Subject: Robotic mower for the coming contract

Hello,

We supply finished garden machines to a large manufacturer that sells them under its own name, and we meet it every year to talk prices down. It now wants a robotic lawn mower for gardens up to 1300 m², kept in by a boundary wire, with no satellite navigation. We expect 30,000 a year.

The mower must fit the garage we already sell: at most 620 mm long, 400 mm wide and 260 mm high. Keep it under 10.5 kg, because owners carry it. It should climb a 40 % slope, cut at least 180 mm wide, and let the owner set the grass height from 25 mm or less to 50 mm or more. It runs on a 20 V class battery, for three hours at an average of 30 W.

It must use our present dock, which supplies 21 V and 3 A through two pins. These are 10 x 4 mm in section, 40 mm over their outer faces and 102 mm above the ground. The mower may arrive 15 mm off centre.

It lives outdoors and gets hosed down, so IPX5. EN 50636-2-107 applies. It must notice a bump, and a lift at any corner. The blades must stop within two seconds of a lift or a press on the stop control. That control takes a 150 N push, the carrying point a 200 N pull, and the front running gear 300 N upward. Anything the owner turns must survive 3 N m.

Factory cost should stay under 190 euros without the dock, with room to fall 3 % a year. We are plastics moulders. Our presses run one material at a time. Assembly is by hand with electric screwdrivers, and we have no plastic welding.

Regards,
Purchasing

# The design

**What the lawn asks of the drive**

I take 9.3 kg as the mass and a 45 % slope, to leave a margin over the 40 % asked. The slope pulls back with 9.3 × 9.81 × 0.41 = 37 N. On a wheel of 96 mm radius that is 37 × 0.096 / 2 = 1.8 N m each. A bought planetary gear motor gives 3 N m rated and 4.5 N m peak at 45 rpm, or 0.45 m/s.

With a 200 mm cut, the mower sweeps 0.2 × 0.45 × 3600 = 324 m² an hour. The dock fills the pack to about 90 %, so 3.2 hours of mowing at 30 W and 0.9 × 6 Ah / 3 A = 1.8 hours of charging allow at most 15 hours of work a day. That covers 1300 m² nearly four times, enough for random paths.

**Two driven wheels and one castor**

Four driven wheels would grip better. But two more gear motors add 2 × 0.665 kg, and with their wheels the mower passes 10.5 kg. So two rear wheels drive and steer, and the front rolls freely.

Two castors would be steadier than one, at twice the parts. With one, the support beside the centre of gravity is still 159 × 212 / 280 = 120 mm wide on each side, so the price aim decides for one. The corners of its wheel swing 55 mm from the stem and pass the cutter guard with 3 mm to spare.

The battery lies behind the axle, where its cover opens in a clear belly. Further forward, the owner would reach past the blades to change it. The price of this is a 0.47 kg steel bar in the nose, which moves the centre of gravity from about 61 to 68 mm ahead of the axle. These positions are estimates, to be weighed.

**Blades that give way**

A rigid bar would hit a stone with its full inertia. Three small blades on pivots fold back instead. They are 35 x 18 x 0.6 mm, in hardened 420 stainless. At 3200 rpm each pulls outward with 0.0025 × 335² × 0.082 = 23 N, which holds it straight. The motor gives 0.15 N m, or 50 W.

The guard rides with the disc, and its hem stays 8 mm below the blades at every setting. Grass enters and leaves through slots 7 to 9 mm wide, at the front and the rear.

**Grass height in less than one turn**

A fourth motor could set the height, but it needs a driver and a position sensor. The price aim decides for a hand knob. A 68-tooth gear drives an 18-tooth pinion on a screw of 12 mm lead, so the 20 to 60 mm range takes 40 / 12 × 18 / 68 = 0.88 of a turn. A pointer can therefore show the height directly, with a click every 5 mm.

The motor's carrier slides on two 6 mm steel rods. One eye guides it closely; the other is a slot that only stops it turning, so the rods' spacing may vary. A bellows seals the moving carrier to the tub.

**Bodywork that feels**

A front bumper would miss side knocks and lifting. Instead the whole bodywork floats on four sprung posts. It moves 6 mm freely in a bump, then 2 mm more on soft lips. It can rise 6 mm at any post. Magnets outside and Hall sensors inside report both through closed walls, so this sensing needs no hole.

The handle belongs to the bodywork. A pull first lifts the rear posts, which signals a lift. Then the handle meets two catches on the tub, and these carry the mower. A 200 N pull puts 100 N on each catch, 30 mm out from the rim: 100 × 30 / (4.2 × 16² / 6) = 17 MPa. A lopsided pull with all 200 N on one catch gives 34 MPa, and PP-GF30 breaks at about 70.

**Castor and wheel shafts under load**

At the castor, 300 N acts 18 mm behind the stem and bends it with 5.4 N m. On a 10 mm steel stem that is about 56 MPa, where its soft steel yields at some 200. The M6 end below the collar is thinner, and relies on its nut's preload to keep the joint closed. With the whole mower on one drive wheel, 91 N acts 37 mm outside the bearing and gives about 20 MPa in the 12 mm shaft.

**A dry box**

Tub and lid enclose the electronics. A 5 mm sponge seal is squeezed by 1.5 mm under twelve screws. Gaskets close the motor openings and the battery bay. O-rings seal the knob, the castor stem and the contact studs.

A funnel with a 79 mm mouth catches the dock's pins, which span 40 + 2 × 15 = 70 mm at the worst offset. The flared tips of the contacts, which guide the pins inward, span only 71 mm.

The main board lies between the wheels, a front board carries the boundary coils, and a panel board sits under the keys. Side leads are pressed into forks that stand on the tub's floor. The blade motor's lead has a free loop for the height travel. The panel lead is 280 mm long, so the lid can lie beside the open tub.

**Moulds for 30,000 a year**

At this volume moulds pay for themselves, so nearly every large piece is injection moulded. The outer panels are ASA, which stands sunlight without paint. Tub, handle, guard and drive wheels are PP-GF30 for stiffness at low cost, and the lid is PC-ABS. Gears, height screw, post caps and ball heads are acetal.

The presses run one material at a time, so each finished drive wheel is placed in a second mould for its TPE tread. With no plastic welding, the housings close with thread-forming screws, which also lets them be opened for repair.

The castor fork and blades are stamped, and gaskets are die cut. Motors, battery pack, bearings, shaft seals and connectors are bought.

**Building and opening it**

The tub takes the castor, charging contacts, nose weight, cutter carrier, gear motors and boards, in that order. The lid arrives with its controls fitted. The posts follow, then guard, disc and blades, wheels and bodywork. The handle goes on after the bodywork, because its wings sit under the tub's catches. The battery is last. Blades come off with one socket screw each, and six screws open the battery bay.

**Check against the brief**

- Size: met, about 560 x 360 x 230 mm against 620 x 400 x 260.
- Mass: to be weighed; 9.3 kg is an estimate.
- 1300 m²: met by the working above.
- 40 % slope: torque met. Grip to be tested: only the two rear tyres pull and brake, and wet grass is slippery. The controller ramps each start, since peak torque could lift the nose.
- Cut: met, 200 mm wide against 180, and 20 to 60 mm high against 25 to 50.
- Three hours: not shown, since a new pack passes by only 8 % on an assumed fill. With 2.5 Ah cells it would hold 18 V × 5 Ah / 30 W = 3.0 h, with no margin. So it has 3.0 Ah cells of the same size, for 18 V × 6 Ah / 30 W = 3.6 h; they cost more, and a full charge takes 2 hours. The charging diode's drop of about 0.4 V keeps the dock's 21 V from quite filling the pack: at 4.1 V a cell holds about 90 %, for 3.6 × 0.9 = 3.2 h. Once ageing has taken another 8 %, the pack falls short of three hours. So it needs 3.5 Ah cells, for 18 V × 7 Ah × 0.9 / 30 W = 3.8 h, and then a test.
- Dock: pin height met, at 102 mm. The 15 mm offset isn't shown: the contacts' tips leave under 0.5 mm a side, so the tolerances are to be worked out, and the flares widened if these use it up. Contact wear to be tested.
- IPX5: to be tested.
- Bump and lift: missed for a slow lift by the tub or a wheel. Otherwise a bump is sensed at two magnets on the shell, a lift at all four posts; thresholds to be tested. After a full 8 mm bump from ahead, less than 1 mm is left between skirt and tyre. Moulding tolerances can use that up, so the skirt's rear edge must be cut back. No wheel has a drop sensor, so a corner lifted by the tub or a wheel leaves the bodywork down, and the posts report nothing. The controller therefore stops the blades when the tilt sensor on the main board reports a sudden tilt, or any tilt steeper than 45 %. Both thresholds are to be tested on slopes and with lifts by hand. But a slow lift from level ground can raise a wheel by 280 × 0.41 = 115 mm before the second one acts. So the wheels need drop sensors too. How the castor and the drive wheels can sink a little when unloaded, and be sensed through closed walls, is still to be worked out.
- Two-second stop: missed for a slow lift by the tub or a wheel, which isn't noticed in time. Otherwise to be tested. I estimate 0.08 N m of braking against the motor's 0.15.
- EN 50636-2-107: to be tested, above all the guard's slots.
- 150 N on the stop button: to be tested. Ribs carry a push down to the lid, but a sideways kick loads the hinge ears.
- 200 N on the handle: to be tested. The catches hold by the working above, but the grip lies behind their tips, so the pull also twists the rear cover's tabs.
- 300 N at the castor: met for the stem's 10 mm shank; the preload of its M6 joint to be worked out, and the tub floor round it to be tested.
- 3 N m on the knob: to be tested. Its ASA flats see about 26 MPa, which matters in hot sun.
- 190 euros and the yearly 3 %: not costed. The hand-set height, the single castor and the moulded pieces serve them.

One trade-off remains: the closed parts of the guard's hem press grass down before it is cut, so the finish at 20 mm needs a trial on real lawns.

Three changes are still missing from the model that follows:

- Drop sensors at the wheels: they hold up the release, since a hand may be under the mower.
- Battery cells of 3.5 Ah.
- More room between the skirt's rear edge and the tyres.

design.py (build123d, millimetres) builds the pieces and their assembly, and ends with product, the parts list, where each made piece names the folder of its shop programs. Its other words: bodies: what moves as one, the first standing still; joins: how the copies of a body hold; joints: a tree, each at 0 in the pose drawn; stops: copies that meet at the end of a range; loops: pins that close a linkage; couples: gears, screws, belts and cables; followers: pushed along until they touch; rolls: how it runs on the floor; springs: their two ends; cables: drawn only; order: each copy with the way it comes from, and how far; show: about six seconds of the product at work; along: threaded on before the wire is fixed; slings: cloth or cord fast to two bodies; bends: pressed aside as the other moves; yearly: how many are made in a year; spec: the ratings, loads, sizes and flows of such a product; drives: what moves each axis. Part 1 of 4:

FILE: design.py
"""Boundary-wire robotic lawn mower, 1300 m2 class. The nose points to -y; the origin lies on the ground under the rear axle."""
import math
from functools import cache

from build123d import *


def rect(w, h, x=0.0, y=0.0):
    return [(x - w / 2, y - h / 2), (x + w / 2, y - h / 2), (x + w / 2, y + h / 2), (x - w / 2, y + h / 2)]


ADD, CUT, KEEP = Mode.ADD, Mode.SUBTRACT, Mode.INTERSECT
SIDES = (1, -1)  # left (+x), right
DRAFT, SHUT_OFF = 1.5, 4  # degrees; the second where a mould's steel shuts on steel
GATE_POCKET = 0.6  # the depth that hides a gate's vestige
BIG_SCREW, BIG_PILOT, BIG_CLEAR, BIG_BOSS = 3.9, 3.1, 4.3, 8.5  # thread-forming screws of the housings
SMALL_SCREW, SMALL_PILOT, SMALL_CLEAR, SMALL_BOSS = 2.9, 2.3, 3.2, 6.4  # those of boards and trim

# ---- Bodywork ----
SKIN = 3.5  # wall
SEAM = 0.4  # gap between two panels
FORM_FOOT = 40
# The form that shell, skirt and rear cover share. One row for each station from nose to tail, on the left side:
# foot (x, y); shoulder, brow, crease, lip and crown (x, y, z)
FORM = [
    ((0, -367), (0, -349, 148), (0, -326, 159), (0, -304, 167), (0, -262, 180), (0, -200, 192), 17),
    ((42, -365), (39, -347, 148), (36, -324, 159), (34, -303, 167), (22, -260, 180), (8, -198, 192), 17),
    ((82, -356), (76, -339, 148), (69, -316, 159), (63, -296, 169), (43, -252, 182), (16, -192, 193), 17),
    ((119, -335), (110, -321, 149), (99, -300, 162), (85, -276, 177), (61, -234, 186), (23, -181, 195), 17),
    ((149, -305), (139, -295, 152), (123, -274, 169), (100, -243, 187), (74, -206, 193), (28, -165, 198), 17),
    ((170, -267), (158, -259, 160), (138, -238, 179), (108, -204, 196), (82, -174, 199), (32, -143, 202), 16),
    ((178, -222), (165, -217, 174), (144, -196, 189), (112, -163, 205), (86, -138, 205), (34, -118, 208), 14),
    ((178, -170), (164, -167, 189), (144, -146, 200), (113, -114, 212), (87, -98, 211), (35, -90, 212), 12),
    ((178, -110), (161, -106, 201), (142, -88, 207), (112, -62, 216), (87, -54, 215), (35, -62, 215), 12),
    ((173, -45), (155, -42, 205), (137, -28, 210), (108, -14, 218), (85, -14, 218), (35, -36, 216), 12),
    ((166, 15), (148, 18, 207), (127, 24, 214), (98, 22, 218), (78, 14, 220), (33, -14, 217), 14),
    ((160, 72), (140, 76, 208), (111, 64, 223), (82, 44, 220), (65, 28, 221), (29, -2, 218), 17),
    ((148, 124), (124, 120, 206), (85, 84, 228), (62, 54, 222), (48, 35, 222), (23, 5, 218), 20),
    ((114, 166), (94, 149, 201), (56, 91, 231), (42, 58, 223), (32, 38, 222), (16, 9, 218), 22),
    ((60, 186), (49, 161, 200), (28, 93, 231), (21, 60, 223), (16, 39, 222), (8, 11, 218), 22),
    ((0, 190), (0, 164, 200), (0, 94, 231), (0, 60, 223), (0, 39, 222), (0, 11, 218), 22)]
CREASE_BLENDS = (5, 3, 5)
FORM_STEPS = (9, 7, 2, 3, 2, 3, 2, 9)  # sections along the side, the shoulder, and each blend and run after it
WAIST = (-360, 87.5, 0.03)  # seam of shell and skirt: y, z there, rise
SCOOP_X, SCOOP_LEAN, SCOOP_R = 155.5, 0.06, 10  # the flank's wall, at the ledge's front
SCOOP_RIM = (147, -80, 202)  # a point of the scoop's upper rim, on the inside
LEDGE, LEDGE_FALL = (-270, 113, 0.165), 0.62  # the ledge's root: y, z there, rise
LAMP = [(126, -296), (145, -268), (147, -240), (144, -206), (134, -224), (130, -260)]
LAMP_FLARE = [(110, -321), (147, -269), (149, -240), (147, -199), (120, -212), (107, -266)]
LAMP_PLANE = ((146, -268, 159), (-0.27, 0.36))  # a point on the insert's face; its rise along x and y
LAMP_T, LAMP_FLARE_H = 2.0, 10
LAMP_BACKING = [(115, -202.5, [(133, -212), (126, -260)]), (110, -199, LAMP_FLARE[4:])]  # below and above: x at the front, y at the back, the inner side
FRAME_TOP, FRAME_HALF, FRAME_SPREAD, FRAME_R = 132, 43, 0.42, 11
FRAME_FOOT, FRAME_BEVEL = (88.5, 14, 3.5), 2.2  # where the frame flares into the waist: z, run and fall
SKIRT_LOW, SKIRT_PROUD = 47.5, 1.5
SKIRT_END = [(-97, SKIRT_LOW), (-104, 86), (-120, 95)]
PORT = [(31, 82), (38, 103), (32, 121)]
PORT_BEVEL = 2.5
CHIN_Y, CHIN_Z, CHIN_HALF = -364.4, 52, 52
INTAKE_CENTRE = (31, -215)  # the skirt's corner curves about this point
INTAKE = [(165, 50), (133, 72), (129.5, 110), (165, 110)]  # radius, z: floor and back wall
INTAKE_LIP, INTAKE_ENDS = 61, [((75.5, -356), -40, 0.36), ((167, -272), -65, 0.82)]  # foot of each end wall, the way it faces, its lean
DECK_EDGE = [(57, -400), (57, -345), (72, -314), (102, -306), (126, -268), (126, -240), (150, -215), (150, -132), (200, -132), (200, 0)]
TOWERS = [(84, -324, 134), (136, -252, 134), (159.5, -150, 108)]  # skirt to shell
TOWER_D, TOWER_WALL = 15.5, 2.5  # the bore is 8.7 at the deepest seat, for a head of 7.5
# Wheel arch, (y, z) from front to rear: at its edge, at its root, and the opening
FENDER_EDGE = [(-123, 40), (-122, 90), (-121, 125), (-117, 151), (-104, 175), (-82, 191), (-52, 201), (-13, 206), (27, 207), (57, 201), (84, 184), (104, 162), (116, 138), (123, 95), (126, 40)]
FENDER_ROOT = [(-137, 40), (-135, 90), (-134, 130), (-130, 158), (-119, 183), (-94, 197), (-55, 203), (-13, 206), (27, 207), (59, 202), (88, 186), (109, 164), (122, 139), (129, 95), (132, 40)]
ARCH = [(-109, 30), (-107, 80), (-105, 117), (-100, 143), (-85, 167), (-61, 185), (-33, 195), (2, 199), (34, 199), (61, 191), (82, 174), (97, 155), (105, 135), (110, 90), (113, 30)]
FENDER_ROOT_X, FENDER_EDGE_X, FENDER_FACE_X, FENDER_LEAN = 151, 167, 175, 0.05
COVER_SEAM = [(30, 61), (62, 59), (92, 51), (128, 5), (142, -88), (156, -112), (200, -112)]
COVER_LOW = 112
COVER_HEM = [(-200, COVER_LOW), (0, COVER_LOW), (20, 141), (123, 141), (141, COVER_LOW), (250, COVER_LOW)]
COVER_FEET = [(128.5, -52, 8.5), (103.7, 23, 38)]  # rear cover to shell: screw, and the way to the seam in degrees
FOOT_Z = 197
HAND_ARCH = [(79, COVER_LOW - 10), (74, 140)]  # in the rear hem, over the grip: half width and z
HANDLE_TABS, TAB_W = [(92, 171, -110), (119.5, 154.5, -133)], 13  # rear cover to handle: screw, and the way to the wall in degrees
HANDLE_END, GRIP, HANDLE_H, HANDLE_T = 192, (100, 18), 16, 3  # the grip's length and width
HANDLE_WING = [(GRIP[0] / 2, 145), (130, 145), (130, 162), (98, 182), (69, HANDLE_END - 0.6), (GRIP[0] / 2, HANDLE_END - 0.6)]
# The top opening, from its front round the left side to its rear
OPENING = [(0, -247, 184), (23, -241, 185), (43, -227, 188), (58, -206, 193), (66, -180, 198), (69, -150, 204), (70, -110, 210), (70, -70, 214), (70, -30, 217),
           (69, 0, 219), (67, 24, 221), (62, 40, 222), (48, 46, 222), (25, 48, 222), (0, 48, 222)]
SURROUND_BASE, SURROUND_BEVEL, TRIM = (-207, 176, 0.125), 11, 2.2
TONGUE = [(-290, 10.5, 9, 171.5), (-265, 16, 11.5, 181), (-241, 21, 14, 189), (-220, 22, 15, 194), (-200, 22, 15, 195)]  # y, half width at the base and on top, z
GROOVE_R, GROOVE_CENTRE = 0.8, (-2.8, -7.6)  # the round root of the groove under the bevel, from the opening's edge
SURROUND_EARS = [(76, -110), (75, 6)]

# ---- Floating mounts of the bodywork ----
POSTS = [(80, -240), (82, 100)]
BUMP, BUFFER, LIFT = 8, 2, 6  # travel; the last of a bump bends the sockets' lips
CUP_D, CUP_FLOOR = 20, 111
PLUNGER_D, PLUNGER_FOOT, PLUNGER_FLATS, PLUNGER_TOP = 10, 3, 17, 145
SPIGOT_D, SPIGOT_L, SPIGOT_THREAD = 7.85, 4.5, (1.7, 0.3, 1.7)  # pitch, height and turns of the thread
CAP_T, CAP_SCREWS, CAP_COLLAR, CAP_COLLAR_H = 3.6, [(12, -12), (-12, -12), (0, 17)], 15, 3
COLLAR_BEAD, CUFF, CUFF_LIP = (0.24, 2), (7, 12), (4.6, 1)  # the bead's depth, and its height over the cap; the bellows' lower cuff, from and to radius; its upper lip's radius and thickness
FENCE_TOP, FENCE_T = (0, 174.5, 0.15), 3  # its edge rises toward the rear, which takes the head-on bumps
POST_SPRING_L, BALL_D, BALL_Z, BALL_NECK, BALL_PLAY, BALL_SLOT = 14, 10, 172, 6, 0.3, (1.2, 1.5)
LIFT_SPRING, POST_SPRING = (17, 0.8), (10.8, 1.5)  # outside, wire
SOCKET_D, SOCKET_Z, SOCKET_H, SOCKET_WALL, SOCKET_LIP = 16, 166, 13, 2.4, (15.5, 171)  # the buffer lip: radius and z
BUMP_AT, BUMP_Z, BUMP_MAGNET, LIFT_MAGNET = (82, -60), 180, (8, 3), (6, 3)

# ---- Chassis ----
WALL = 4.2
TUB = [(52, -314), (108, -264), (108, 110), (80, 136)]  # plan at the rim, left half
TUB_R, RIM_Z, BELLY_Z, FLOOR_Z = 18, 134, 64, 86  # the floor lies higher over the cutter and the castor
STEP = [(30, -25), (130, -72), (130, -340)]
CHANNEL_W, CHANNEL_DEPTH, LIP_T = 5, 6.5, 2.5
SEAL_W, SEAL_H, SEAL_SQUEEZE, TONGUE_T = 4.4, 5, 1.5, 3.6
LUGS = [(61, -321.5, -58), (119.5, -215, 0), (119.5, -135, 0), (119.5, -48, 0), (119.5, 62, 0), (62, 147.5, 90)]  # screw, and the way out from the wall in degrees
LUG_Z, CATCH_REACH = COVER_LOW + LIFT, 26  # the last pair reaches back over the handle, which comes up against it at full lift
LID_T = 4
LID_Z = RIM_Z + LID_T
GATE_TAB = (11, 10, 119, -90)
DOME, DOME_Z = rect(196, 246, 0, -65), 176
BAY_Y, BAY_TOP, BATTERY_Y = 67, 110, 60.5  # the pack lies close behind the motors, which keeps the nose down on a slope
BAY = rect(102, 86, 0, BAY_Y)
BAY_SCREWS = [(0, 12.5), (63, 40), (63, 94), (0, 121.5), (-63, 94), (-63, 40)]
BAY_GASKET, BAY_GASKET_FREE = 2, 3
BATTERY, CELL_D, BATTERY_Z, BATTERY_OUTLET = (94, 69, 41), 18.8, 66, (34, 9.5)  # ten 18650 cells, 5S2P; x and height of its socket
GROMMET_AT, GROMMET_HOLE, GROMMET_PANEL = (-30, 100.5), 12, 3
PAD = (80, 36, 4.5)
VENT_AT, VENT_HOLE, VENT = (76, 33), 6, (16, 0.3)  # over the beeper
CLIPS, CLIP_GAP, CLIP_TOP = [(90, -198), (90, -112)], 4.6, 114  # forks that the harness is pressed into
WEIGHT, WEIGHT_Y, WEIGHT_Z = (100, 30, 20), -203, 101  # flat bar that keeps the castor on the ground when the mower starts up a 45 % slope
WEIGHT_SCREWS, WEIGHT_HOLE, WEIGHT_SCREW_L = [(35, WEIGHT_Y)], 4.5, 32

# ---- Drive ----
AXLE_Z, WHEEL_R, WHEEL_X, WHEEL_W = 96, 96, 140, 39
RIM_R, RIM_T, WEB_Z, WEB_TOP, TYRE_R, TYRE_W, TYRE_MID = 85, 3.2, 19, 23.2, 89, 37, 19
LUG_COUNT, LUG_ROOT, LUG_TIP = 24, 9, 3.6
HOOP_R, WHEEL_RIB, RIB_ROOT = 49, 2.9, 1.3  # the ribs behind the web: their thickness there, and the radius of their corners
SPOKES, SPOKE_TURN, STAR_TIP = 5, 76, 75
STAR = [(30.5, 8.5, 31.5), (35, 6.6, 28), (35.4, 5, 25.5), (40, 3, 22)]  # z, a tip's half width and the root's radius: foot, ledge and top
COVER_PEG, CATCH_Z, CATCH, CATCH_BLADE = (24, 0), 27, 0.9, (3, 7.6)  # the last: the tip of the steel under a catch
COVER_BEAD, COVER_SKIRT_T = 0.65, 1.6  # the bead lies near the free edge of the cover's skirt, which gives
DISH_R, DISH_Z, COVER_T = 74, 31.5, 2.2
WINDOW, PANEL_TOP = [(34, 5), (61, 19)], 30.5  # radius and half width at its inner and outer end; the face of the wheel's panel in it
PAD_X, MOTOR_HOLE, PAD_SCREWS = 115, 45.6, [(23, 19), (23, -19)]
GASKET_T, GASKET_FREE, MOUNT_T = 1.2, 1.5, 4
MOTOR_X = PAD_X + GASKET_T
GEARBOX, WHEEL_CAN, GEARBOX_PILOT, GEARBOX_PCD, GEARBOX_SEAL_SEAT = (42, 46), (36, 57), (24, 2), 35, 0.8  # diameter and length
SHAFT_D, SHAFT_FLATS = 12, 9.5
BEARING, SHAFT_SEAL = (12, 21, 5), (12, 22, 7)  # 6801 and DIN 3760 AS
BEARING_SHIM, BEARING_AT, SHAFT_SEAL_AT = (17, 24, 1), 3.1, 12

# ---- Castor ----
CASTOR_Y, TRAIL, CASTOR_D, CASTOR_W = -298, 18, 70, 36
FORK_T, FORK_GAP, FORK_TOP, FORK_BEND = 4, 38, 81, 4
FORK_CROWN, FORK_EYE = (-13, 24), 11  # from and to, behind the stem; the radius round the axle
AXLE_HOLE, AXLE_SLEEVE = 8.4, 14
STEM_D, STEM_COLLAR, STEM_THREAD, STEM_CLIP = 10, (18, 3), (6, 12), (8, 16, 1)  # the clip: groove, outside, thickness
CASTOR_BOSS, BUSH_LOW, BUSH_HIGH, BUSH_L, STEM_SHIM = 18, 85, 110, 10, 1

# ---- Cutter and cut height; heights of what rides with the blades count from them ----
DISC_Y, CUT_HEIGHT, CUT_RANGE = -133, 40, (20, 60)
CUT_R, BLADE, BLADE_HOLE, BLADE_PIVOT_R, BLADE_BEVEL = 100, (35, 18, 0.6), 6.3, 73, 20
PIVOT_HEAD, PIVOT_SHOULDER, PIVOT_THREAD, PIVOT_SOCKET, PIVOT_RELIEF = (10, 2.4), (6, 1.6), (4, 8), (3, 2), (3.1, 1.2)
DISC_R, DISC_T, DISC_CENTRE = 85, 2.6, 4
HUB_D, HUB_T, HUB_NECK, HUB_TOP, HUB_PCD = 40, 6, 16, 20, 28
SPINDLE_D, SPINDLE_FLAT, SPINDLE_SHOULDER, HUB_PLAY = 8, 7, 10, 0.045
GUARD_R, GUARD_ROOF, GUARD_TOP, GUARD_HEM = 107, 17.6, 22, -8
COMB_SLOT, COMB_PITCH, COMBS = [(4.5, GUARD_HEM - 1), (3.5, 8)], 7, [(-90, 17), (90, 11)]  # half width and z; degrees; each comb's middle and its slots
BLADE_MOTOR, BLADE_MOTOR_AT, BLADE_MOTOR_PCD = (48, 52), 25, 34
CARRIER_R, CARRIER_PLATE, EYE_LOW, EYE_HIGH, NUT_HIGH = 28, 87, 72, 104, 96
WELL_R, WELL_Z, WELL_HOLE, BELLOWS_NECK, BELLOWS_SQUEEZE = 38, 101, 32, 2.15, 0.45
CUTTER_FOLDS = (6, 0.8)  # the bellows' folds and their wall
RODS, ROD_D, ROD_L, ROD_Z, ROD_BORE = [(54, 0), (-45.5, 28.5)], 6, 85, 83, 6.1
ROD_SEAT, ROD_SLOT = 6.05, 7.4  # the width of the housing's seats; the length of the far rod's slots
MODULE, GEAR_TEETH, PINION_TEETH, GEAR_W, PINION_HUB, GEAR_HUB = 1.25, 68, 18, 7, 10.6, 16.6
SCREW_X = -MODULE * (GEAR_TEETH + PINION_TEETH) / 2
SCREW_D, SCREW_ROOT, SCREW_LEAD, SCREW_JOURNAL, SCREW_FLATS, SCREW_FOOT = 16, 11.6, 12, 11, 9.6, 97
GROOVE_W, GROOVE_FLANK, NUT_TOOTH = 3.6, 30, 80  # the tooth spans so many degrees
HOUSING, HOUSING_T, HOUSING_Z, DECK_Z = (151, 98), 3.5, 100, 160
HOUSING_FEET = [(66, 42), (66, -42)]
GEAR_Z, PINION_COLLAR = DECK_Z + GATE_POCKET, 14  # the pinion runs over a collar, and its gate over the deck beside it

# ---- Controls ----
KNOB_D, KNOB_Z, KNOB_TOP, KNOB_LOBES = 59, 178, 200, 6
KNOB_SHAFT, KNOB_FLATS, KNOB_SHAFT_END, KNOB_COLLAR_Z, KNOB_SCREW = 12, 9, 159.5, 184, 4.8
KNOB_TURN = 360 * (CUT_RANGE[1] - CUT_HEIGHT) / SCREW_LEAD * PINION_TEETH / GEAR_TEETH  # each way: the whole range takes less than one turn
DETENT_R, DETENT_BALL, DETENT_Z, DETENT_SEAT, DETENTS, DETENT_DEPTH = 17, 5, 186, 175.5, 9, 0.7  # a click and a tick for each 5 mm
TICK_R, TICK_W, TICK_L, TICK_DEPTH, POINTER = 31.5, 1.4, (3, 1), 0.5, (10, 22)  # the first tick's length and the step to the next; the pointer's radii
STOP_HINGE, STOP_ANGLE, STOP_LUG, STOP_PIN = (-24, 182), 4.5, (43.4, 51.4, 3.3), (3, 12)  # y and z; degrees; from x, to x, radius
STOP_EAR, STOP_EAR_T = [(-32, 189), (-31.5, DOME_Z), (-28.5, DOME_Z), (-27, 177.6), (-19, 178), (4, 189)], 2.6  # y and z
STOP_FORM = [(189, 43, -16, 30), (192, 42.7, -15.5, 29.9), (209, 38.5, 5, 22), (212, 37, 11, 19)]  # z, half width, front, back
PLINTH_Z, STOP_Y, STOP_STEM, STOP_STEM_Z, STOP_SPRINGS, STOP_SEAT = 189, 12, 3.8, 178.4, 22, 203
BOOT_HOLE, BOOT_TOP = 12, 199.2
STOP_SPRING, DETENT_SPRING = (7, 0.5), (4.6, 0.5)  # outside, wire
KEYPAD, KEYPAD_T, KEY_HOLE, KEYS = rect(76, 50, 0, -44), 0.2, 14, [(-27, -33), (-27, -55), (27, -33), (27, -55)]  # power, start, home, OK
DISPLAY_Y, DISPLAY_WINDOW, LENS = -44, (26, 15), (34, 23, 1)
RAIN_STUDS = [(6, -78)]
M4_WASHER_T, WAVE_T, M4_NUT_H, TERMINAL_T = 0.8, 0.5, 3.2, 0.75  # what the studs carry inside
STUD, STUD_HEAD, STUD_SOCKET, STUD_HOLE, STUD_SEAT = (4, 18, 6), (8, 3), (3, 2), 4.3, (6.4, 2)  # diameter, length and plain length; the seat of its O-ring

# ---- Charging port ----
PORT_Z, FUNNEL, FUNNEL_DEPTH, FUNNEL_T = 102, [(31, -13), (36, 0), (31, 13)], 27.5, 2.5
CONTACT_X, CONTACT_W, CONTACT_T, CONTACT_BEND = 15, 12, 0.5, 1.5
CONTACT_FOOT, CONTACT_LEGS, CONTACT_ANGLES, CONTACT_EARS = (-6, 13), (10.5, 20), (145, -105), (17, 1, 5)  # the ears: width, from and to along the leg

# ---- Boards ----
PCB = 1.6
MAIN_BOARD, MAIN_Z, MAIN_HOLES = (190, 134, 0, -1), 122, [(88, -61), (-88, -61), (88, 59), (-88, 59), (17, -62), (-12, 59)]
FRONT_BOARD, FRONT_Z, FRONT_HOLES = (180, 44, 0, -244), 103, [(58, -228), (-58, -228), (0, -260)]
LIFT_BOARD, LIFT_HOLES = (30, 34, 0, -9), [(9, -6), (-9, -6)]  # from the axis of a rear post, at the front board's height
PANEL_BOARD, PANEL_Z, PANEL_HOLES = (176, 106, 0, -31), 164.6, [(52, -72), (-52, -72), (52, -16), (-52, -16), (46, 17), (-46, 17)]

MOTOR_SOCKET, POWER_SOCKET = (15.6, 7.4, 9.9, 17.6), (12.6, 7.4, 9.9, 17.6)  # Micro-Fit 3.0: width, depth, height, mated height
SIGNAL_SOCKET, SENSOR_SOCKET = (22.4, 5.8, 7, 10.5), (9.9, 5.8, 7, 10.5)  # JST XH
MOTOR_SOCKETS = [(34, -57), (-34, -57), (0, -57)]  # left wheel, right wheel, blades
BATTERY_SOCKET, CHARGE_SOCKET = (-30, 55.5), (74, -57.5)  # these two lie on their sides, with the mouth at the board's edge
SOCKET_PEG = 5.3  # from the back of such a socket to its peg
FRONT_LINK, PANEL_LINK = [(-80, -30), (-40, -240)], [(80, 6), (28, -6)]  # each signal lead's socket on the main board, and its other one
LIFT_LINK = [(66, 42), (0, -20)]  # the same for a lift board's lead
DISPLAY, DISPLAY_Z = (27, 27, 2.8), 168.9
SWITCH_AT, SWITCH, SWITCH_PLUNGER = (0, STOP_Y - 1.7), (13.3, 5.3, 8.5), (-1.5, 1.8, 11.2)  # the plunger's place; the case; the plunger's offset, diameter and height
SWITCH_STROKE = 2.1  # it opens after 0.8, and the button presses it in by 1.7


# ---- Features that all pieces use ----
def both(points):
    """Each point, and its mirror image on the right."""
    return [(s * p[0], *p[1:]) for p in points for s in SIDES]


def whole(half):
    """A symmetric outline from its left half."""
    return [*half, *((-p[0], *p[1:]) for p in half[::-1] if p[0])]


def polar(r, degrees, x=0.0, y=0.0):
    return x + r * math.cos(math.radians(degrees)), y + r * math.sin(math.radians(degrees))


def ring_of(r, count, start=0.0):
    return [polar(r, start + 360 * k / count) for k in range(count)]


def level(line, y):
    """The height at y of a line given as (y, z, rise)."""
    return line[1] + (y - line[0]) * line[2]


def lean(height):
    """How far a shut-off leans over a height."""
    return height * math.tan(math.radians(SHUT_OFF))


def grown(points, by):
    """An outline moved outward."""
    flat = [Vector(p[0], p[1]) for p in points]
    turn = math.copysign(1, sum(a.cross(b).Z for a, b in zip(flat, flat[1:] + flat[:1])))
    out = []
    for k, p in enumerate(flat):
        a, b = ((q - r).normalized().cross(Vector(0, 0, turn)) for q, r in ((p, flat[k - 1]), (flat[(k + 1) % len(flat)], p)))
        q = p + (a + b) * (by / (1 + a.dot(b)))
        out.append((q.X, q.Y, *points[k][2:]))
    return out


def outline(points, r=0.0, grow=0.0, plane=Plane.XY):
    """A closed outline with corners of radius r (one, or one for each), grown outward."""
    flat = [Vector(*p) for p in grown(points, grow)]
    turn = sum(a.cross(b).Z for a, b in zip(flat, flat[1:] + flat[:1]))
    corners = []
    for k, p in enumerate(flat):
        a, b = (flat[k - 1] - p).normalized(), (flat[(k + 1) % len(flat)] - p).normalized()
        radius, half = r[k] if isinstance(r, (list, tuple)) else r, math.radians(a.get_angle(b)) / 2
        radius = radius and max(radius + grow * math.copysign(1, b.cross(a).Z * turn), 0.2)
        run = radius / math.tan(half)
        corners.append([p + a * run, p + (a + b).normalized() * (radius / math.sin(half) - radius), p + b * run] if radius else [p])
    edges = []
    for this, following in zip(corners, corners[1:] + corners[:1]):
        if len(this) > 1:
            edges.append(Edge.make_three_point_arc(*this))
        edges.append(Edge.make_line(this[-1], following[0]))
    return plane.from_local_coords(Wire(edges))


def strip(a, b, w):
    """The outline of a rib from a to b."""
    n = (Vector(*b) - Vector(*a)).normalized().cross(Vector(0, 0, w / 2))
    return [(p[0] + s * n.X, p[1] + s * n.Y) for p, s in ((a, 1), (b, 1), (b, -1), (a, -1))]


def prism(points, z0, z1, r=0.0, grow=0.0, draft=DRAFT, plane=Plane.XY):
    """An outline at z0, drawn to z1; it narrows that way by the draft."""
    taper = abs(z1 - z0) * math.tan(math.radians(draft))
    if not draft:
        return Solid.extrude(Face(outline(points, r, grow, plane.offset(z0))), plane.z_dir * (z1 - z0))
    return Solid.make_loft([outline(points, r, grow, plane.offset(z0)), outline(points, r, grow - taper, plane.offset(z1))], ruled=True)


def across(points, x0=-250.0, x1=250.0, r=0.0):
    """A side view (y, z), drawn along x."""
    return prism(points, x0, x1, r, draft=0, plane=Plane.YZ)


def along(points, y0, y1, r=0.0, grow=0.0, draft=0.0):
    """A front view (x, z), drawn along y."""
    return prism(points, -y0, -y1, r, grow, draft, Plane.XZ)


def turned(profile, at=(0, 0), r=0.0):
    """A section (radius, z), turned about an upright axis."""
    return Solid.revolve(Face(outline(profile, r, plane=Plane.XZ)), 360, Axis.Z).moved(Location((*at[:2], 0)))


def peg(at, d, z0, z1, draft=0.5, lead=0.0):
    """A boss or core pin of diameter d at z0 that narrows toward z1; lead: a chamfer that widens it at z0."""
    way, tip = math.copysign(1, z1 - z0), d / 2 - abs(z1 - z0) * math.tan(math.radians(draft))
    mouth = [(d / 2 + lead, z0), (d / 2, z0 + way * lead)] if lead else [(d / 2, z0)]
    return turned([(0, z0), *mouth, (tip, z1), (0, z1)], at)


def post(at, d, tip, root, draft=0.75):
    """A boss of diameter d at its tip, which widens toward its root."""
    return peg(at, d, tip, root, -draft)


def pilot(at, d, mouth, floor):
    """The cored hole of a thread-forming screw."""
    return peg(at, d, mouth, floor, 0, 0.4)


def boss(at, d, bore, tip, root, draft=0.75, core_draft=0.0):
    """A cored boss, d across at its tip, with a lead-in to its bore."""
    way, (flare, taper) = math.copysign(0.4, root - tip), (abs(root - tip) * math.tan(math.radians(a)) for a in (draft, core_draft))
    return turned([(bore / 2 + 0.4, tip), (d / 2, tip), (d / 2 + flare, root), (bore / 2 - taper, root), (bore / 2, tip + way)], at)


def rib(a, b, z0, z1, t=2.0):
    """A rib from a to b, t thick at its root z0."""
    return prism(strip(a, b, t), z0, z1, draft=0.6)


def edges_at(solid, z):
    """The edges that lie level at a height."""
    return solid.edges().filter_by(lambda edge: all(abs(p.Z - z) < 0.01 for p in edge.positions([0, 0.3, 1])))


def sharp_edges(solid, below=math.inf, least=55):
    """The edges under a height at which two faces meet at an angle of so many degrees or more."""
    normals = {}
    for face in solid.faces():
        for edge in face.edges():
            normals.setdefault(edge, []).append(face.normal_at(edge @ 0.5))
    return [edge for edge, (a, *b) in normals.items() if b and a.get_angle(b[0]) > least and (edge @ 0.5).Z < below - 0.01]


def edges_near(solid, *points):
    """The edge next to each point of the left side, and to its mirror image."""
    return [solid.edges().sort_by_distance((side * x, y, z))[0] for x, y, z in points for side in SIDES]


def eased(solid, r, z):
    """A solid whose edges at a height are rounded."""
    return solid.fillet(r, edges_at(solid, z))


def rounded_core(solid, r, mouth):
    """A pocket that is open at one height, with all its inside corners rounded."""
    return solid.fillet(r, solid.edges() - edges_at(solid, mouth))


def pair(solid):
    return [solid, solid.mirror(Plane.YZ)]


def loop(points):
    return Edge.make_spline([Vector(*p) for p in points], periodic=True, parameters=list(range(len(points) + 1)))


# ---- Bodywork ----
def form_profile(row):
    """One station of the form from foot to crown: straight runs with blended corners, in even steps."""
    corners = [Vector(*row[0], FORM_FOOT), *map(Vector, row[1:6])]
    path, last = [], corners[0]
    for k, blend in enumerate((row[6], *CREASE_BLENDS), 1):
        start, end = (corners[k] + (corners[k + step] - corners[k]).normalized() * blend for step in (-1, 1))
        path += [Edge.make_line(last, start), Edge.make_bezier(start, corners[k], end)]
        last = end
    stretches = [path[0], Wire(path[1:3]), *path[3:], Edge.make_line(last, corners[-1])]
    return [stretch @ (i / steps) for stretch, steps in zip(stretches, FORM_STEPS) for i in range(steps)] + corners[-1:]


@cache
def form(offset):
    """The mower's form as one solid, moved outward by offset."""
    left = [form_profile(row) for row in FORM]
    net = left + [[Vector(-p.X, p.Y, p.Z) for p in station] for station in left[-2:0:-1]]
    (_, y0, z0), (_, y1, z1), stations = FORM[0][5], FORM[-1][5], []
    for before, station, after in zip(net[-1:] + net, net, net[1:] + net):
        steps = [(b - a).normalized() for a, b in zip(station, station[1:])]
        moved = [p + (b - a).cross(u + v).normalized() * offset for a, p, b, u, v in zip(before, station, after, steps[:1] + steps, steps + steps[-1:])]
        foot, crown = moved[0], moved[-1]
        foot, crown = Vector(foot.X, foot.Y, FORM_FOOT + offset), Vector(crown.X, crown.Y, z0 + offset + (crown.Y - y0) * (z1 - z0) / (y1 - y0))
        n, inner = FORM_STEPS[0], moved[FORM_STEPS[0]:-FORM_STEPS[0]]
        stations.append([foot + (inner[0] - foot) * (i / n) for i in range(n)] + inner + [inner[-1] + (crown - inner[-1]) * (i / n) for i in range(1, n + 1)])
    return Solid.make_loft([Wire([loop(ring)]) for ring in zip(*stations)])


def flank_x(z, grow=0.0):
    return SCOOP_X - SCOOP_LEAN * (z - LEDGE[1]) - grow


def scoop(grow):
    """The hollow in the left flank: a leaning wall, a round root and a ledge that rises toward the wheel."""
    y, z, rise = LEDGE[0] - 60, level(LEDGE, LEDGE[0] - 60), LEDGE[2]
    section = [(flank_x(z), z), (flank_x(z) + 60, z - 60 * LEDGE_FALL), (flank_x(z) + 60, 260), (flank_x(260), 260)]
    return Solid.extrude(Face(outline(section, (SCOOP_R, 0, 0, 0), grow, Plane.XZ.offset(-y))), Vector(-SCOOP_LEAN * rise, 1, rise) * 260)


def lamp_face(points, above):
    (x0, y0, z0), (along_x, along_y) = LAMP_PLANE
    return [(x, y, z0 + above + (x - x0) * along_x + (y - y0) * along_y) for x, y in points]


def lamp_loft(*sections):
    """A solid through lamp outlines (points, height over the insert's face), whose inner side is one curve."""
    wires = []
    for points, above in sections:
        tip, corner, side, tail, *inner = lamp_face(points, above)
        wires.append(Wire([Edge.make_line(tip, corner), Edge.make_spline([corner, side, tail]), Edge.make_spline([tail, *inner, tip], parameters=[0, 0.7, 1.8, 3])]))
    return Solid.make_loft(wires, ruled=True)


def lamp_pocket():
    return lamp_loft((grown(LAMP, -0.2), -LAMP_T), (LAMP, 0), (LAMP_FLARE, LAMP_FLARE_H))


def lamp_backing(depth):
    """What stays solid under the lamp's pocket."""
    low, high = ([(tip, -330), (175, -330), (175, -250), (175, tail), *inner] for tip, tail, inner in LAMP_BACKING)
    return lamp_loft((low, -LAMP_T - 0.65 * depth), (grown(high, 2 * depth), LAMP_FLARE_H - depth))


def arch_wire(points, x, grow=0.0):
    moved = [(x, y, z) for y, z in grown(points, grow)]
    return Wire([Edge.make_spline(moved, parameters=list(range(len(moved)))), Edge.make_line(moved[-1], moved[0])])


def fender(grow, inner_x=105):
    """The left wheel arch as a solid, flaring into the flank."""
    beyond = [(a + (a - b), c + (c - d)) for (a, c), (b, d) in zip(FENDER_EDGE, FENDER_ROOT)]
    return Solid.make_loft([arch_wire(FENDER_ROOT, inner_x, grow), arch_wire(FENDER_ROOT, FENDER_ROOT_X + grow / 2, grow),
                            arch_wire(beyond, 2 * FENDER_EDGE_X - FENDER_ROOT_X + grow / 2, grow)], ruled=True)


def arch_opening(grow=0.0):
    return Solid.extrude(Face(arch_wire(ARCH, 138, grow)), (80, 0, 0))


def under_waist(above):
    return across([(-420, 20), (120, 20), (120, level(WAIST, 120) + above), (-420, level(WAIST, -420) + above)])


def frame_outline():
    """The port's frame from the front, and the radii of its corners."""
    z, run, fall = FRAME_FOOT
    x = FRAME_HALF + FRAME_SPREAD * (FRAME_TOP - z)
    return whole([(x + run, 60), (x + run, z - fall), (x, z), (FRAME_HALF, FRAME_TOP)]), (0, 0, *[FRAME_R] * 4, 0, 0)


def port_frame(grow):
    corners, radii = frame_outline()
    return along(corners, -400, -325, radii, grow)


def nose_y(x, z):
    """Where the skirt's face lies round the port."""
    (_, foot_y), (_, shoulder_y, shoulder_z) = FORM[0][:2]
    side_x, side_y = FORM[2][0]
    return foot_y - SKIRT_PROUD + (shoulder_y - foot_y) / (shoulder_z - FORM_FOOT) * (z - FORM_FOOT) + (side_y - foot_y) * (x / side_x) ** 2


def bevelled_frame():
    """The port's frame, with a bevel on the edge that stands proud of the shell."""
    corners, radii = frame_outline()
    wires = []
    for grow, place in ((-2 * FRAME_BEVEL, lambda x, z: -400), (-2 * FRAME_BEVEL, lambda x, z: nose_y(x, z) - SKIRT_PROUD), (0, lambda x, z: nose_y(x, z) + SKIRT_PROUD), (0, lambda x, z: -325)):
        edges = outline(corners, radii, grow).edges()
        wires.append(Wire([Edge.make_spline([(p.X, place(p.X, p.Y), p.Y) for p in edge.positions([k / 4 for k in range(5)])], parameters=list(range(5))) for edge in edges]))
    return Solid.make_loft(wires, ruled=True)


def behind_seam(grow):
    """All that lies behind the seam of shell and rear cover; its face leans back by a degree."""
    return prism(whole([*COVER_SEAM, (200, 250)]), 20, 260, grow=grow + 190 * math.tan(math.radians(1)), draft=1)


def opening_ring(grow, z=None):
    """The top opening's outline on the shell (moved up by a number) or on a sloping level (a line)."""
    return loop([(x, y, level(z, y) if isinstance(z, tuple) else h + z) for x, y, h in grown(whole(OPENING), grow)])


def tongue_plan():
    return whole([(base, y) for y, base, _, _ in (TONGUE[0], *TONGUE[2::2])])


def surround_ear_z(y):
    return level(SURROUND_BASE, y) + 1.5


def shell_body(depth):
    """The shell's solid form at a depth under its outside."""
    with BuildPart() as body:
        add(form(-depth))
        add(pair(scoop(depth)), mode=CUT)
        if depth == SKIN:  # the corner behind the scoop's rim
            fillet(edges_near(body.part, SCOOP_RIM), SKIN / 2)
        add(pair(lamp_backing(depth) if depth else lamp_pocket()), mode=CUT)
    return body.part


def shell_hem(grow):
    """All that is trimmed off the shell's lower edge: the waist, the notch for the port's frame and both wheel arches."""
    wheel = fender(SEAM + grow, 135) & across(rect(70, 260, -125, 130))
    return [under_waist(grow), port_frame(SEAM + grow), *pair(wheel.solid())]


def socket_boss(at):
    """The seat of a post's rubber socket."""
    r, mouth, top = SOCKET_D / 2, SOCKET_Z + 2, SOCKET_Z + SOCKET_H
    return turned([(r + 0.6, mouth), (r + SOCKET_WALL, mouth), (r + SOCKET_WALL + 0.7, 240), (r - 1.4, 240), (r - 0.8, top), (r - 0.12, top), (r, mouth + 0.6)], at)


def magnet_boss(at):
    """The seat of a bump magnet."""
    r, top = BUMP_MAGNET[0] / 2, BUMP_Z + BUMP_MAGNET[1]
    return turned([(r + 0.3, BUMP_Z), (r + 1.8, BUMP_Z), (r + 2.3, 230), (r - 1, 230), (r - 0.5, top), (r + 0.03, top), (r + 0.03, BUMP_Z + 0.3)], at)


def make_shell():
    with BuildPart() as room:
        add(shell_body(SKIN))
        add([boss(p, BIG_BOSS - 0.7, BIG_PILOT + 0.1, p[2], 200, core_draft=0.55) for p in both(TOWERS)], mode=CUT)
        add([boss(p, BIG_BOSS - 0.7, BIG_PILOT + 0.1, FOOT_Z, 230, core_draft=0.55) for p in both(COVER_FEET)], mode=CUT)
        add([boss(p, SMALL_BOSS, SMALL_PILOT + 0.05, surround_ear_z(p[1]), 230, core_draft=0.55) for p in both(SURROUND_EARS)], mode=CUT)
        add([*map(socket_boss, both(POSTS[:1])), *map(magnet_boss, both([BUMP_AT]))], mode=CUT)
    with BuildPart() as shell:
        add(shell_body(0))
        add(behind_seam(SEAM / 2), mode=CUT)
        for hem in shell_hem(0):
            add(hem, mode=CUT)
        add(Solid.extrude(Face(Wire([opening_ring(SEAM + 0.2, (0, 150, 0))])), (0, 0, 100)), mode=CUT)
        add(prism(tongue_plan(), 150, 250, grow=SEAM + 0.2, draft=0), mode=CUT)
        add(room.part, mode=CUT)
    return shell.part


def make_lamp_left():
    with BuildPart() as lamp:
        add(lamp_loft((grown(LAMP, -0.6), -LAMP_T), (grown(LAMP, -0.7), 0)))
        add(prism([(100, LAMP[0][1] + 6), (170, LAMP[0][1] + 6), (170, LAMP[3][1] - 5), (100, LAMP[3][1] - 5)], 130, 200), mode=KEEP)  # blunt ends
    return lamp.part


def make_lamp_right():
    with BuildPart() as lamp:
        add(mirror(make_lamp_left(), Plane.YZ, mode=Mode.PRIVATE))
    return lamp.part


def intake(grow):
    """The long scoop in the skirt's left corner: a sloping floor and a back wall between two slanted ends."""
    with BuildPart() as hollow:
        add(Solid.revolve(Face(outline(INTAKE, (0, 4, 0, 0), grow, Plane.XZ)), 90, Axis.Z).moved(Location((*INTAKE_CENTRE, 0), (0, 0, -83))))
        for foot, facing, slant in INTAKE_ENDS:
            wall = [(-85, 35), (24, 35), (24, INTAKE_LIP - 8), (12, INTAKE_LIP), (0, INTAKE_LIP), (-60 * slant, INTAKE_LIP + 60), (-85, INTAKE_LIP + 60)]
            add(along(wall, -42, 42, (0, 0, 0, 0, 12, 0, 0), -grow).moved(Location((*foot, 0), (0, 0, facing))), mode=CUT)
    return hollow.part


def chin(grow):
    """The shallow dent under the port."""
    y, z = CHIN_Y + grow, CHIN_Z - grow
    section = [(y - 12, z - 12), (y, z + 2), (y + 0.5, z + 24 + grow), (y - 12, z + 24 + grow)]
    return across(section, -CHIN_HALF - grow, CHIN_HALF + grow)


def port(reach=2.0):
    """The six-sided charging port, bevelled toward the outside."""
    sections = ((-reach - 1, PORT_BEVEL + 2), (-2, PORT_BEVEL + 2), (2.6, 0), (14, -0.3))
    return Solid.make_loft([Wire.make_polygon([(x, nose_y(0, z) + depth, z) for x, z in grown(whole(PORT), grow)]) for depth, grow in sections], ruled=True)


def skirt_room(depth):
    with BuildPart() as room:
        add(form(SKIRT_PROUD - depth))
        add(under_waist(-SEAM - depth).fuse(prism(whole(DECK_EDGE), 60, 140, grow=0.5, draft=1)), mode=KEEP)
        add([*pair(intake(depth)), chin(depth)], mode=CUT)
        deck = [edge for edge in room.edges() if all(abs(level(WAIST, p.Y) - SEAM - depth - p.Z) < 0.02 for p in edge.positions([0, 0.5, 1]))]
        fillet([edge for edge in deck if edge.center().Y < SKIRT_END[-1][0] and edge.length > 100], depth / 2)  # where the deck meets the flanks and the intakes
        add([peg(p, TOWER_D - 2 * TOWER_WALL * depth / SKIN, 80, p[2] - depth, 1) for p in both(TOWERS)])
    return room.part


def make_skirt():
    with BuildPart() as skirt:
        add(form(SKIRT_PROUD))
        add(under_waist(-SEAM).fuse(bevelled_frame()), mode=KEEP)
        add(across([(-420, SKIRT_LOW), *SKIRT_END, (SKIRT_END[-1][0], 150), (-420, 150)]), mode=KEEP)
        add([*pair(intake(0)), chin(0)], mode=CUT)
        add([peg(p, TOWER_D, 80, p[2], 1) for p in both(TOWERS)])
        fillet(edges_near(skirt.part, *((x, y + TOWER_D / 2, level(WAIST, y)) for x, y, _ in TOWERS)), 1.5)
        add(skirt_room(SKIN), mode=CUT)
        add([peg(p, BIG_CLEAR, p[2] - 5, p[2] + 1, 0) for p in both(TOWERS)], mode=CUT)
        add(port(), mode=CUT)
        fillet(edges_near(skirt.part, (*polar(INTAKE[0][0] - 21, -45, *INTAKE_CENTRE), INTAKE_LIP - 1)), SKIN / 2)  # behind the intakes' lips
    return skirt.part


def beside_flank(depth, end=80):
    return along([(flank_x(95, depth), 95), (220, 95), (220, 260), (flank_x(260, depth), 260)], -160, end)


def cover_body(depth, trim=None):
    """The rear cover's solid form at a depth under its outside."""
    face = along([(FENDER_FACE_X - depth, 30), (220, 30), (220, 260), (FENDER_FACE_X - depth - 230 * FENDER_LEAN, 260)], -200, 200)
    arch = fender(-depth).cut(face).solid()
    if depth:
        arch = arch.fillet(depth / 2, arch.edges().filter_by_position(Axis.Z, COVER_LOW, 260).sort_by(Axis.X)[-1:])
    with BuildPart() as body:
        add(form(-depth))
        add(across(rect(360, 200, 30, 200 - depth)), mode=KEEP)
        add(pair(beside_flank(depth)), mode=CUT)
        if trim:
            add(trim, mode=KEEP)
        add(pair(arch))
        if depth == SKIN:
            fillet(edges_near(body.part, SCOOP_RIM), SKIN / 2)
    return body.part


def cover_hem(grow):
    return [across([(-200, 20), *((y, z + grow) for y, z in COVER_HEM), (250, 20)]), *pair(arch_opening(grow)), along(whole(HAND_ARCH), 150, 250, (0, 12, 12, 0), grow)]


def handle_tab(at):
    """A tab on the rear hem, between two gussets."""
    half, top = TAB_W / 2, COVER_LOW + SKIN
    gussets = [Solid.make_loft([outline(strip((start, v), (11, v), t), plane=Plane.XY.offset(z)) for z, start, t in ((top - 1, -0.5, 2), (top + 11, 9.6, 1.7))], ruled=True) for v in (half - 1.3, 1.3 - half)]
    tab = prism(rect(half + 11, TAB_W, (11 - half) / 2), COVER_LOW, top, (half - 0.1, 0, 0, half - 0.1))
    return tab.fuse(*gussets).moved(Location((*at[:2], 0), (0, 0, at[2])))


def cover_foot_plan(foot, start, end, width):
    return strip(*(polar(r, foot[2], *foot[:2]) for r in (start, end)), width)


def foot_loft(foot, *plans):
    """A solid over a foot through plans (z, start, end, width)."""
    return Solid.make_loft([outline(cover_foot_plan(foot, *plan), plane=Plane.XY.offset(z)) for z, *plan in plans], ruled=True)


def cover_web(foot):
    """The web that hangs from the seam down to a foot; its edges lean as shut-offs."""
    low, high, wide = FOOT_Z - SKIN, 225, 14.2
    return foot_loft(foot, (low, 8, 11, wide), (high, 7.6, 11.4, wide + 2 * lean(high - low)))


def make_rear_cover():
    with BuildPart() as room:
        add(cover_body(SKIN))
        add([socket_boss(p) for p in both(POSTS[1:])], mode=CUT)
        add([web for foot in COVER_FEET for web in pair(cover_web(foot))], mode=CUT)
    with BuildPart() as cover:
        add(cover_body(0, behind_seam(-SEAM / 2)))
        for hem in cover_hem(0):
            add(hem, mode=CUT)
        add([tab for at in HANDLE_TABS for tab in pair(handle_tab(at))])
        add([peg(p, BIG_CLEAR, COVER_LOW - 1, COVER_LOW + SKIN + 1, 0) for p in both(HANDLE_TABS)], mode=CUT)
        add(room.part, mode=CUT)
        for foot in COVER_FEET:  # feet that reach under the shell's bosses
            add(pair(prism(cover_foot_plan(foot, -6, 10, 12), FOOT_Z, FOOT_Z - SKIN, (4, 0, 0, 4), draft=0)))
        add([peg(p, BIG_CLEAR, FOOT_Z - 4, FOOT_Z + 1, 0) for p in both(COVER_FEET)], mode=CUT)
        fillet(edges_near(cover.part, (FENDER_ROOT_X - 10, *FENDER_ROOT[9])), SKIN / 2)  # the arches' roots behind the axle
        fillet([edge for edge in cover.edges() if edge.is_closed and edge.center().Z > FOOT_Z + 1], 1.2)  # the roots of the sockets' bosses
    return cover.part


def make_surround():
    base = SURROUND_BASE
    section = [opening_ring(0.3, base), opening_ring(0, 0.3), opening_ring(-1.6, 0.3), opening_ring(-SURROUND_BEVEL, (base[0], base[1] + 1, base[2])), opening_ring(-SURROUND_BEVEL, base),
               opening_ring(-SURROUND_BEVEL + 1.4 * TRIM, base)]
    root = [opening_ring(*polar(GROOVE_R, turn, *GROOVE_CENTRE)) for turn in range(150, 0, -20)]
    section = [root[-1], opening_ring(-TRIM + 0.4, base), *section, root[0]]
    hollow = tongue(TRIM)
    with BuildPart() as surround:
        add(Solid(Shell([*(Face.make_surface_from_curves(a, b) for a, b in zip(section, section[1:])), *Shell.make_loft([Wire([ring]) for ring in root]).faces()])).fix())
        add(tongue(0))
        add(hollow.fillet(TRIM / 2, hollow.faces().sort_by(Axis.Y)[-1].edges().sort_by()[1:]), mode=CUT)
        for x, y in SURROUND_EARS:
            z = surround_ear_z(y)
            add(pair(prism(rect(12.6, 9, x - 1.15, y), z, z - 2.8, (0, 4, 4, 0), draft=0)))
            add(pair(peg((x, y), SMALL_CLEAR, z - 4, z + 1, 0)), mode=CUT)
    return surround.part


def tongue(depth):
    """The raised badge tongue at the front of the opening."""
    wires = []
    for k, (y, base, top, z) in enumerate(TONGUE):
        way = (k == 0) - (k == len(TONGUE) - 1)
        y += way * depth
        low = level(SURROUND_BASE, y) - (4 if depth else 0.05)
        knee = min(z - 1 - depth, 171 + (y + 291) * 0.27 - depth, 185 - depth)
        half = [(base - depth + 0.3, low), (base - depth, knee), (top - depth * 0.8, z - depth)]
        wire = Wire.make_polygon([(x, y + way * 0.03 * (h - low), h) for x, h in whole(half)])
        wires.append(wire.fillet_2d(0.6 * depth, wire.vertices().sort_by()[2:]) if depth else wire)
    return Solid.make_loft(wires, ruled=True)


def grip(depth):
    """The handle's bar at a depth under its outside; it is rounded below, where the fingers bear."""
    (long, wide), low = GRIP, COVER_LOW - HANDLE_H + depth
    plan = rect(long + (2 * depth if depth else 20), wide, 0, HANDLE_END - wide / 2)
    levels = ((COVER_LOW + depth, 0), (low + 5 - depth / 2, 0.3), (low + 1.5 - depth / 6, 1.8 - depth / 6), (low, 5 - depth / 2))
    return Solid.make_loft([outline(plan, 4, -depth - inset, Plane.XY.offset(z)) for z, inset in levels], ruled=True)

def make_handle():
    """Grip and rear bumper in one. It floats with the bodywork, so a pull on it first raises the rear plungers."""
    top, low, corners, x = COVER_LOW, COVER_LOW - HANDLE_H, (4, 5, 8, 20, 20, 4), LUGS[-1][0]
    (ax, ay, _), (bx, by, _), front, middle = *HANDLE_TABS, HANDLE_WING[0][1], HANDLE_END - GRIP[1] / 2
    with BuildPart() as wing_room:
        add(prism(HANDLE_WING, top - HANDLE_T, low - 1, [max(r, 5) for r in corners], -HANDLE_T - 0.4, -0.6))
        webs = [((x + 3, front), (x + 3, HANDLE_END)), ((GRIP[0] / 2, ay), (bx, ay)), ((GRIP[0] / 2, by), (bx + 10, by)), ((ax, front), (ax, HANDLE_END))]
        add([rib(a, b, top, low + 2, 2.3) for a, b in webs], mode=CUT)
        fillet(edges_at(wing_room.part, top - HANDLE_T), 1)
        add([post(p, BIG_BOSS, low + 1.5, top) for p in HANDLE_TABS], mode=CUT)
    with BuildPart() as grip_room:
        add(grip(HANDLE_T))
        add([rib((u, middle - 9), (u, middle + 9), low, top - 1, 2.2) for u in (-30, -10, 10, 30)], mode=CUT)
        add([peg((u, middle), 3, low - 1, low + HANDLE_T + 1, 0) for u in (-40, -20, 0, 20, 40)])  # drains
    with BuildPart() as handle:
        add([grip(0), *pair(prism(HANDLE_WING, top, low + 0.5, corners, draft=1))])
        add([grip_room.part, *pair(wing_room.part)], mode=CUT)
        add([peg(p, BIG_PILOT + 0.1, top, top - 12, 0.55, 0.4) for p in both(HANDLE_TABS)], mode=CUT)
    return handle.part


# ---- Chassis ----
def tub_body(depth):
    """The tub's solid form at a depth under its outside, with the step, the bellows' well and the battery bay rising into it."""
    belly, floor, well, bay = (z + depth for z in (BELLY_Z, FLOOR_Z, WELL_Z, BAY_TOP))
    with BuildPart() as body:
        add(prism(whole(TUB), RIM_Z + depth, belly, TUB_R, depth * (math.tan(math.radians(DRAFT)) - 1)))
        add(eased(prism(whole(STEP), BELLY_Z - 5, floor, (30, 0, 0, 0, 0, 30), depth), WALL / 2 + depth, floor), mode=CUT)
        fillet(sharp_edges(body.part, below=RIM_Z), 1.5 * WALL - depth)
        add(eased(peg((0, DISC_Y), 2 * (WELL_R + depth) + 1, FLOOR_Z - 5, well, DRAFT), WALL / 2 + depth, well), mode=CUT)
        add(eased(prism(BAY, BELLY_Z - 5, bay, 4, depth + 0.1, 1), WALL / 2 + depth, bay), mode=CUT)
        if depth:  # outside, the bay's mouth is the gasket's seat
            fillet(sharp_edges(body.part, below=RIM_Z), WALL / 2)
    return body.part


def rim_band(inner, outer, z0, z1, draft=0.0):
    """A band that follows the tub's rim, between two distances from its wall."""
    return prism(whole(TUB), z0, z1, TUB_R, outer, draft).cut(prism(whole(TUB), z0, z1, TUB_R, inner, -draft)).solid()


def on_axle(side, x=0.0):
    """A place on the rear axle, with z pointing outward and y up."""
    return Location(Plane((side * x, 0, AXLE_Z), x_dir=(0, side, 0), z_dir=(side, 0, 0)))


def on_nose(x=0.0, out=0.0):
    """A place on the tub's leaning front wall, with z pointing forward."""
    y = TUB[0][1] + (RIM_Z - PORT_Z) * math.tan(math.radians(DRAFT))
    return Location((x, y, PORT_Z), (90 + DRAFT, 0, 0)) * Location((0, 0, out))


def at_cutter(p):
    return p[0], p[1] + DISC_Y


def board_post(at, floor, top):
    """A post under a board, and the core pins that hollow it: a tall one from both ends."""
    tall = top - floor > 20
    cores = [pilot(at, SMALL_PILOT, top, top - 9 if tall else min(floor + 2.5, top - 9))]
    if tall:
        cores.append(peg(at, 3.6 + (top - floor - 11) / 28, floor - 0.1, top - 11, 1))
    return post(at, SMALL_BOSS + 0.2, top, floor + 1, 1), cores


def bay_ribs():
    """Ribs on the bay's walls that guide the battery."""
    (x, back), front, (wide, long, _) = BAY[2], BAY[0][1], BATTERY
    ends = [((s * (wide / 2 + 0.2), BATTERY_Y + v), (s * (x + 2), BATTERY_Y + v)) for s in SIDES for v in (-20, 20)]
    ends += [((s * u, BATTERY_Y + way * (long / 2 + 0.2)), (s * u, wall + 2 * way)) for s in SIDES for u, way, wall in ((19, -1, front), (42, 1, back))]
    return [rib(a, b, BAY_TOP + 1, BELLY_Z + 5, 2.6) for a, b in ends]


def lug_web(lug, inward, outward, width):
    """The plan of the web that ties a lug to the wall."""
    return strip(polar(-inward, lug[2], *lug[:2]), polar(outward, lug[2], *lug[:2]), width)


def stud_hole(mouth, through):
    """The hole of a contact stud, from the side of its head, with the seat of its O-ring."""
    d, deep = STUD_SEAT
    return turned([(0, mouth), (d / 2 + 0.2, mouth), (d / 2, mouth - 0.3), (d / 2, mouth - deep), (STUD_HOLE / 2, mouth - deep), (STUD_HOLE / 2, through), (0, through)])


def castor_bore():
    """From below: the flanged bush's seat, a ledge, the plain bush's seat and that of the O-ring."""
    r, seal = STEM_D / 2 + 1, BUSH_HIGH - 2.8
    low, high = BUSH_LOW + BUSH_L - 0.6, seal - BUSH_L - 0.1
    return turned([(0, BUSH_LOW), (r + 0.4, BUSH_LOW), (r, BUSH_LOW + 0.4), (r, low), (r - 0.5, low), (r - 0.5, high), (r, high), (r, seal), (r + 0.6, seal), (r + 0.6, BUSH_HIGH - 0.4),
                   (r + 0.9, BUSH_HIGH), (0, BUSH_HIGH)], (0, CASTOR_Y))


def lift_board_screws():
    return [(x + u, y + v) for x, y in both(POSTS[1:]) for u, v in LIFT_HOLES]


def weight_cradle():
    """Two bosses with crossed ribs, whose horns lead the nose weight onto them."""
    (long, wide, _), (x, y), top = WEIGHT, WEIGHT_SCREWS[0], WEIGHT_Z + 4
    ribs = [rib((x, y - wide / 2 - 3), (x, y + wide / 2 + 3), FLOOR_Z, top, 2.6), rib((x, y), (long / 2 + 3, y), FLOOR_Z, top, 2.6)]
    return pair(post((x, y), BIG_BOSS, WEIGHT_Z, FLOOR_Z).fuse(*ribs).cut(prism(rect(long, wide, 0, y), WEIGHT_Z, top + 1, grow=0.4, draft=-12)).solid())
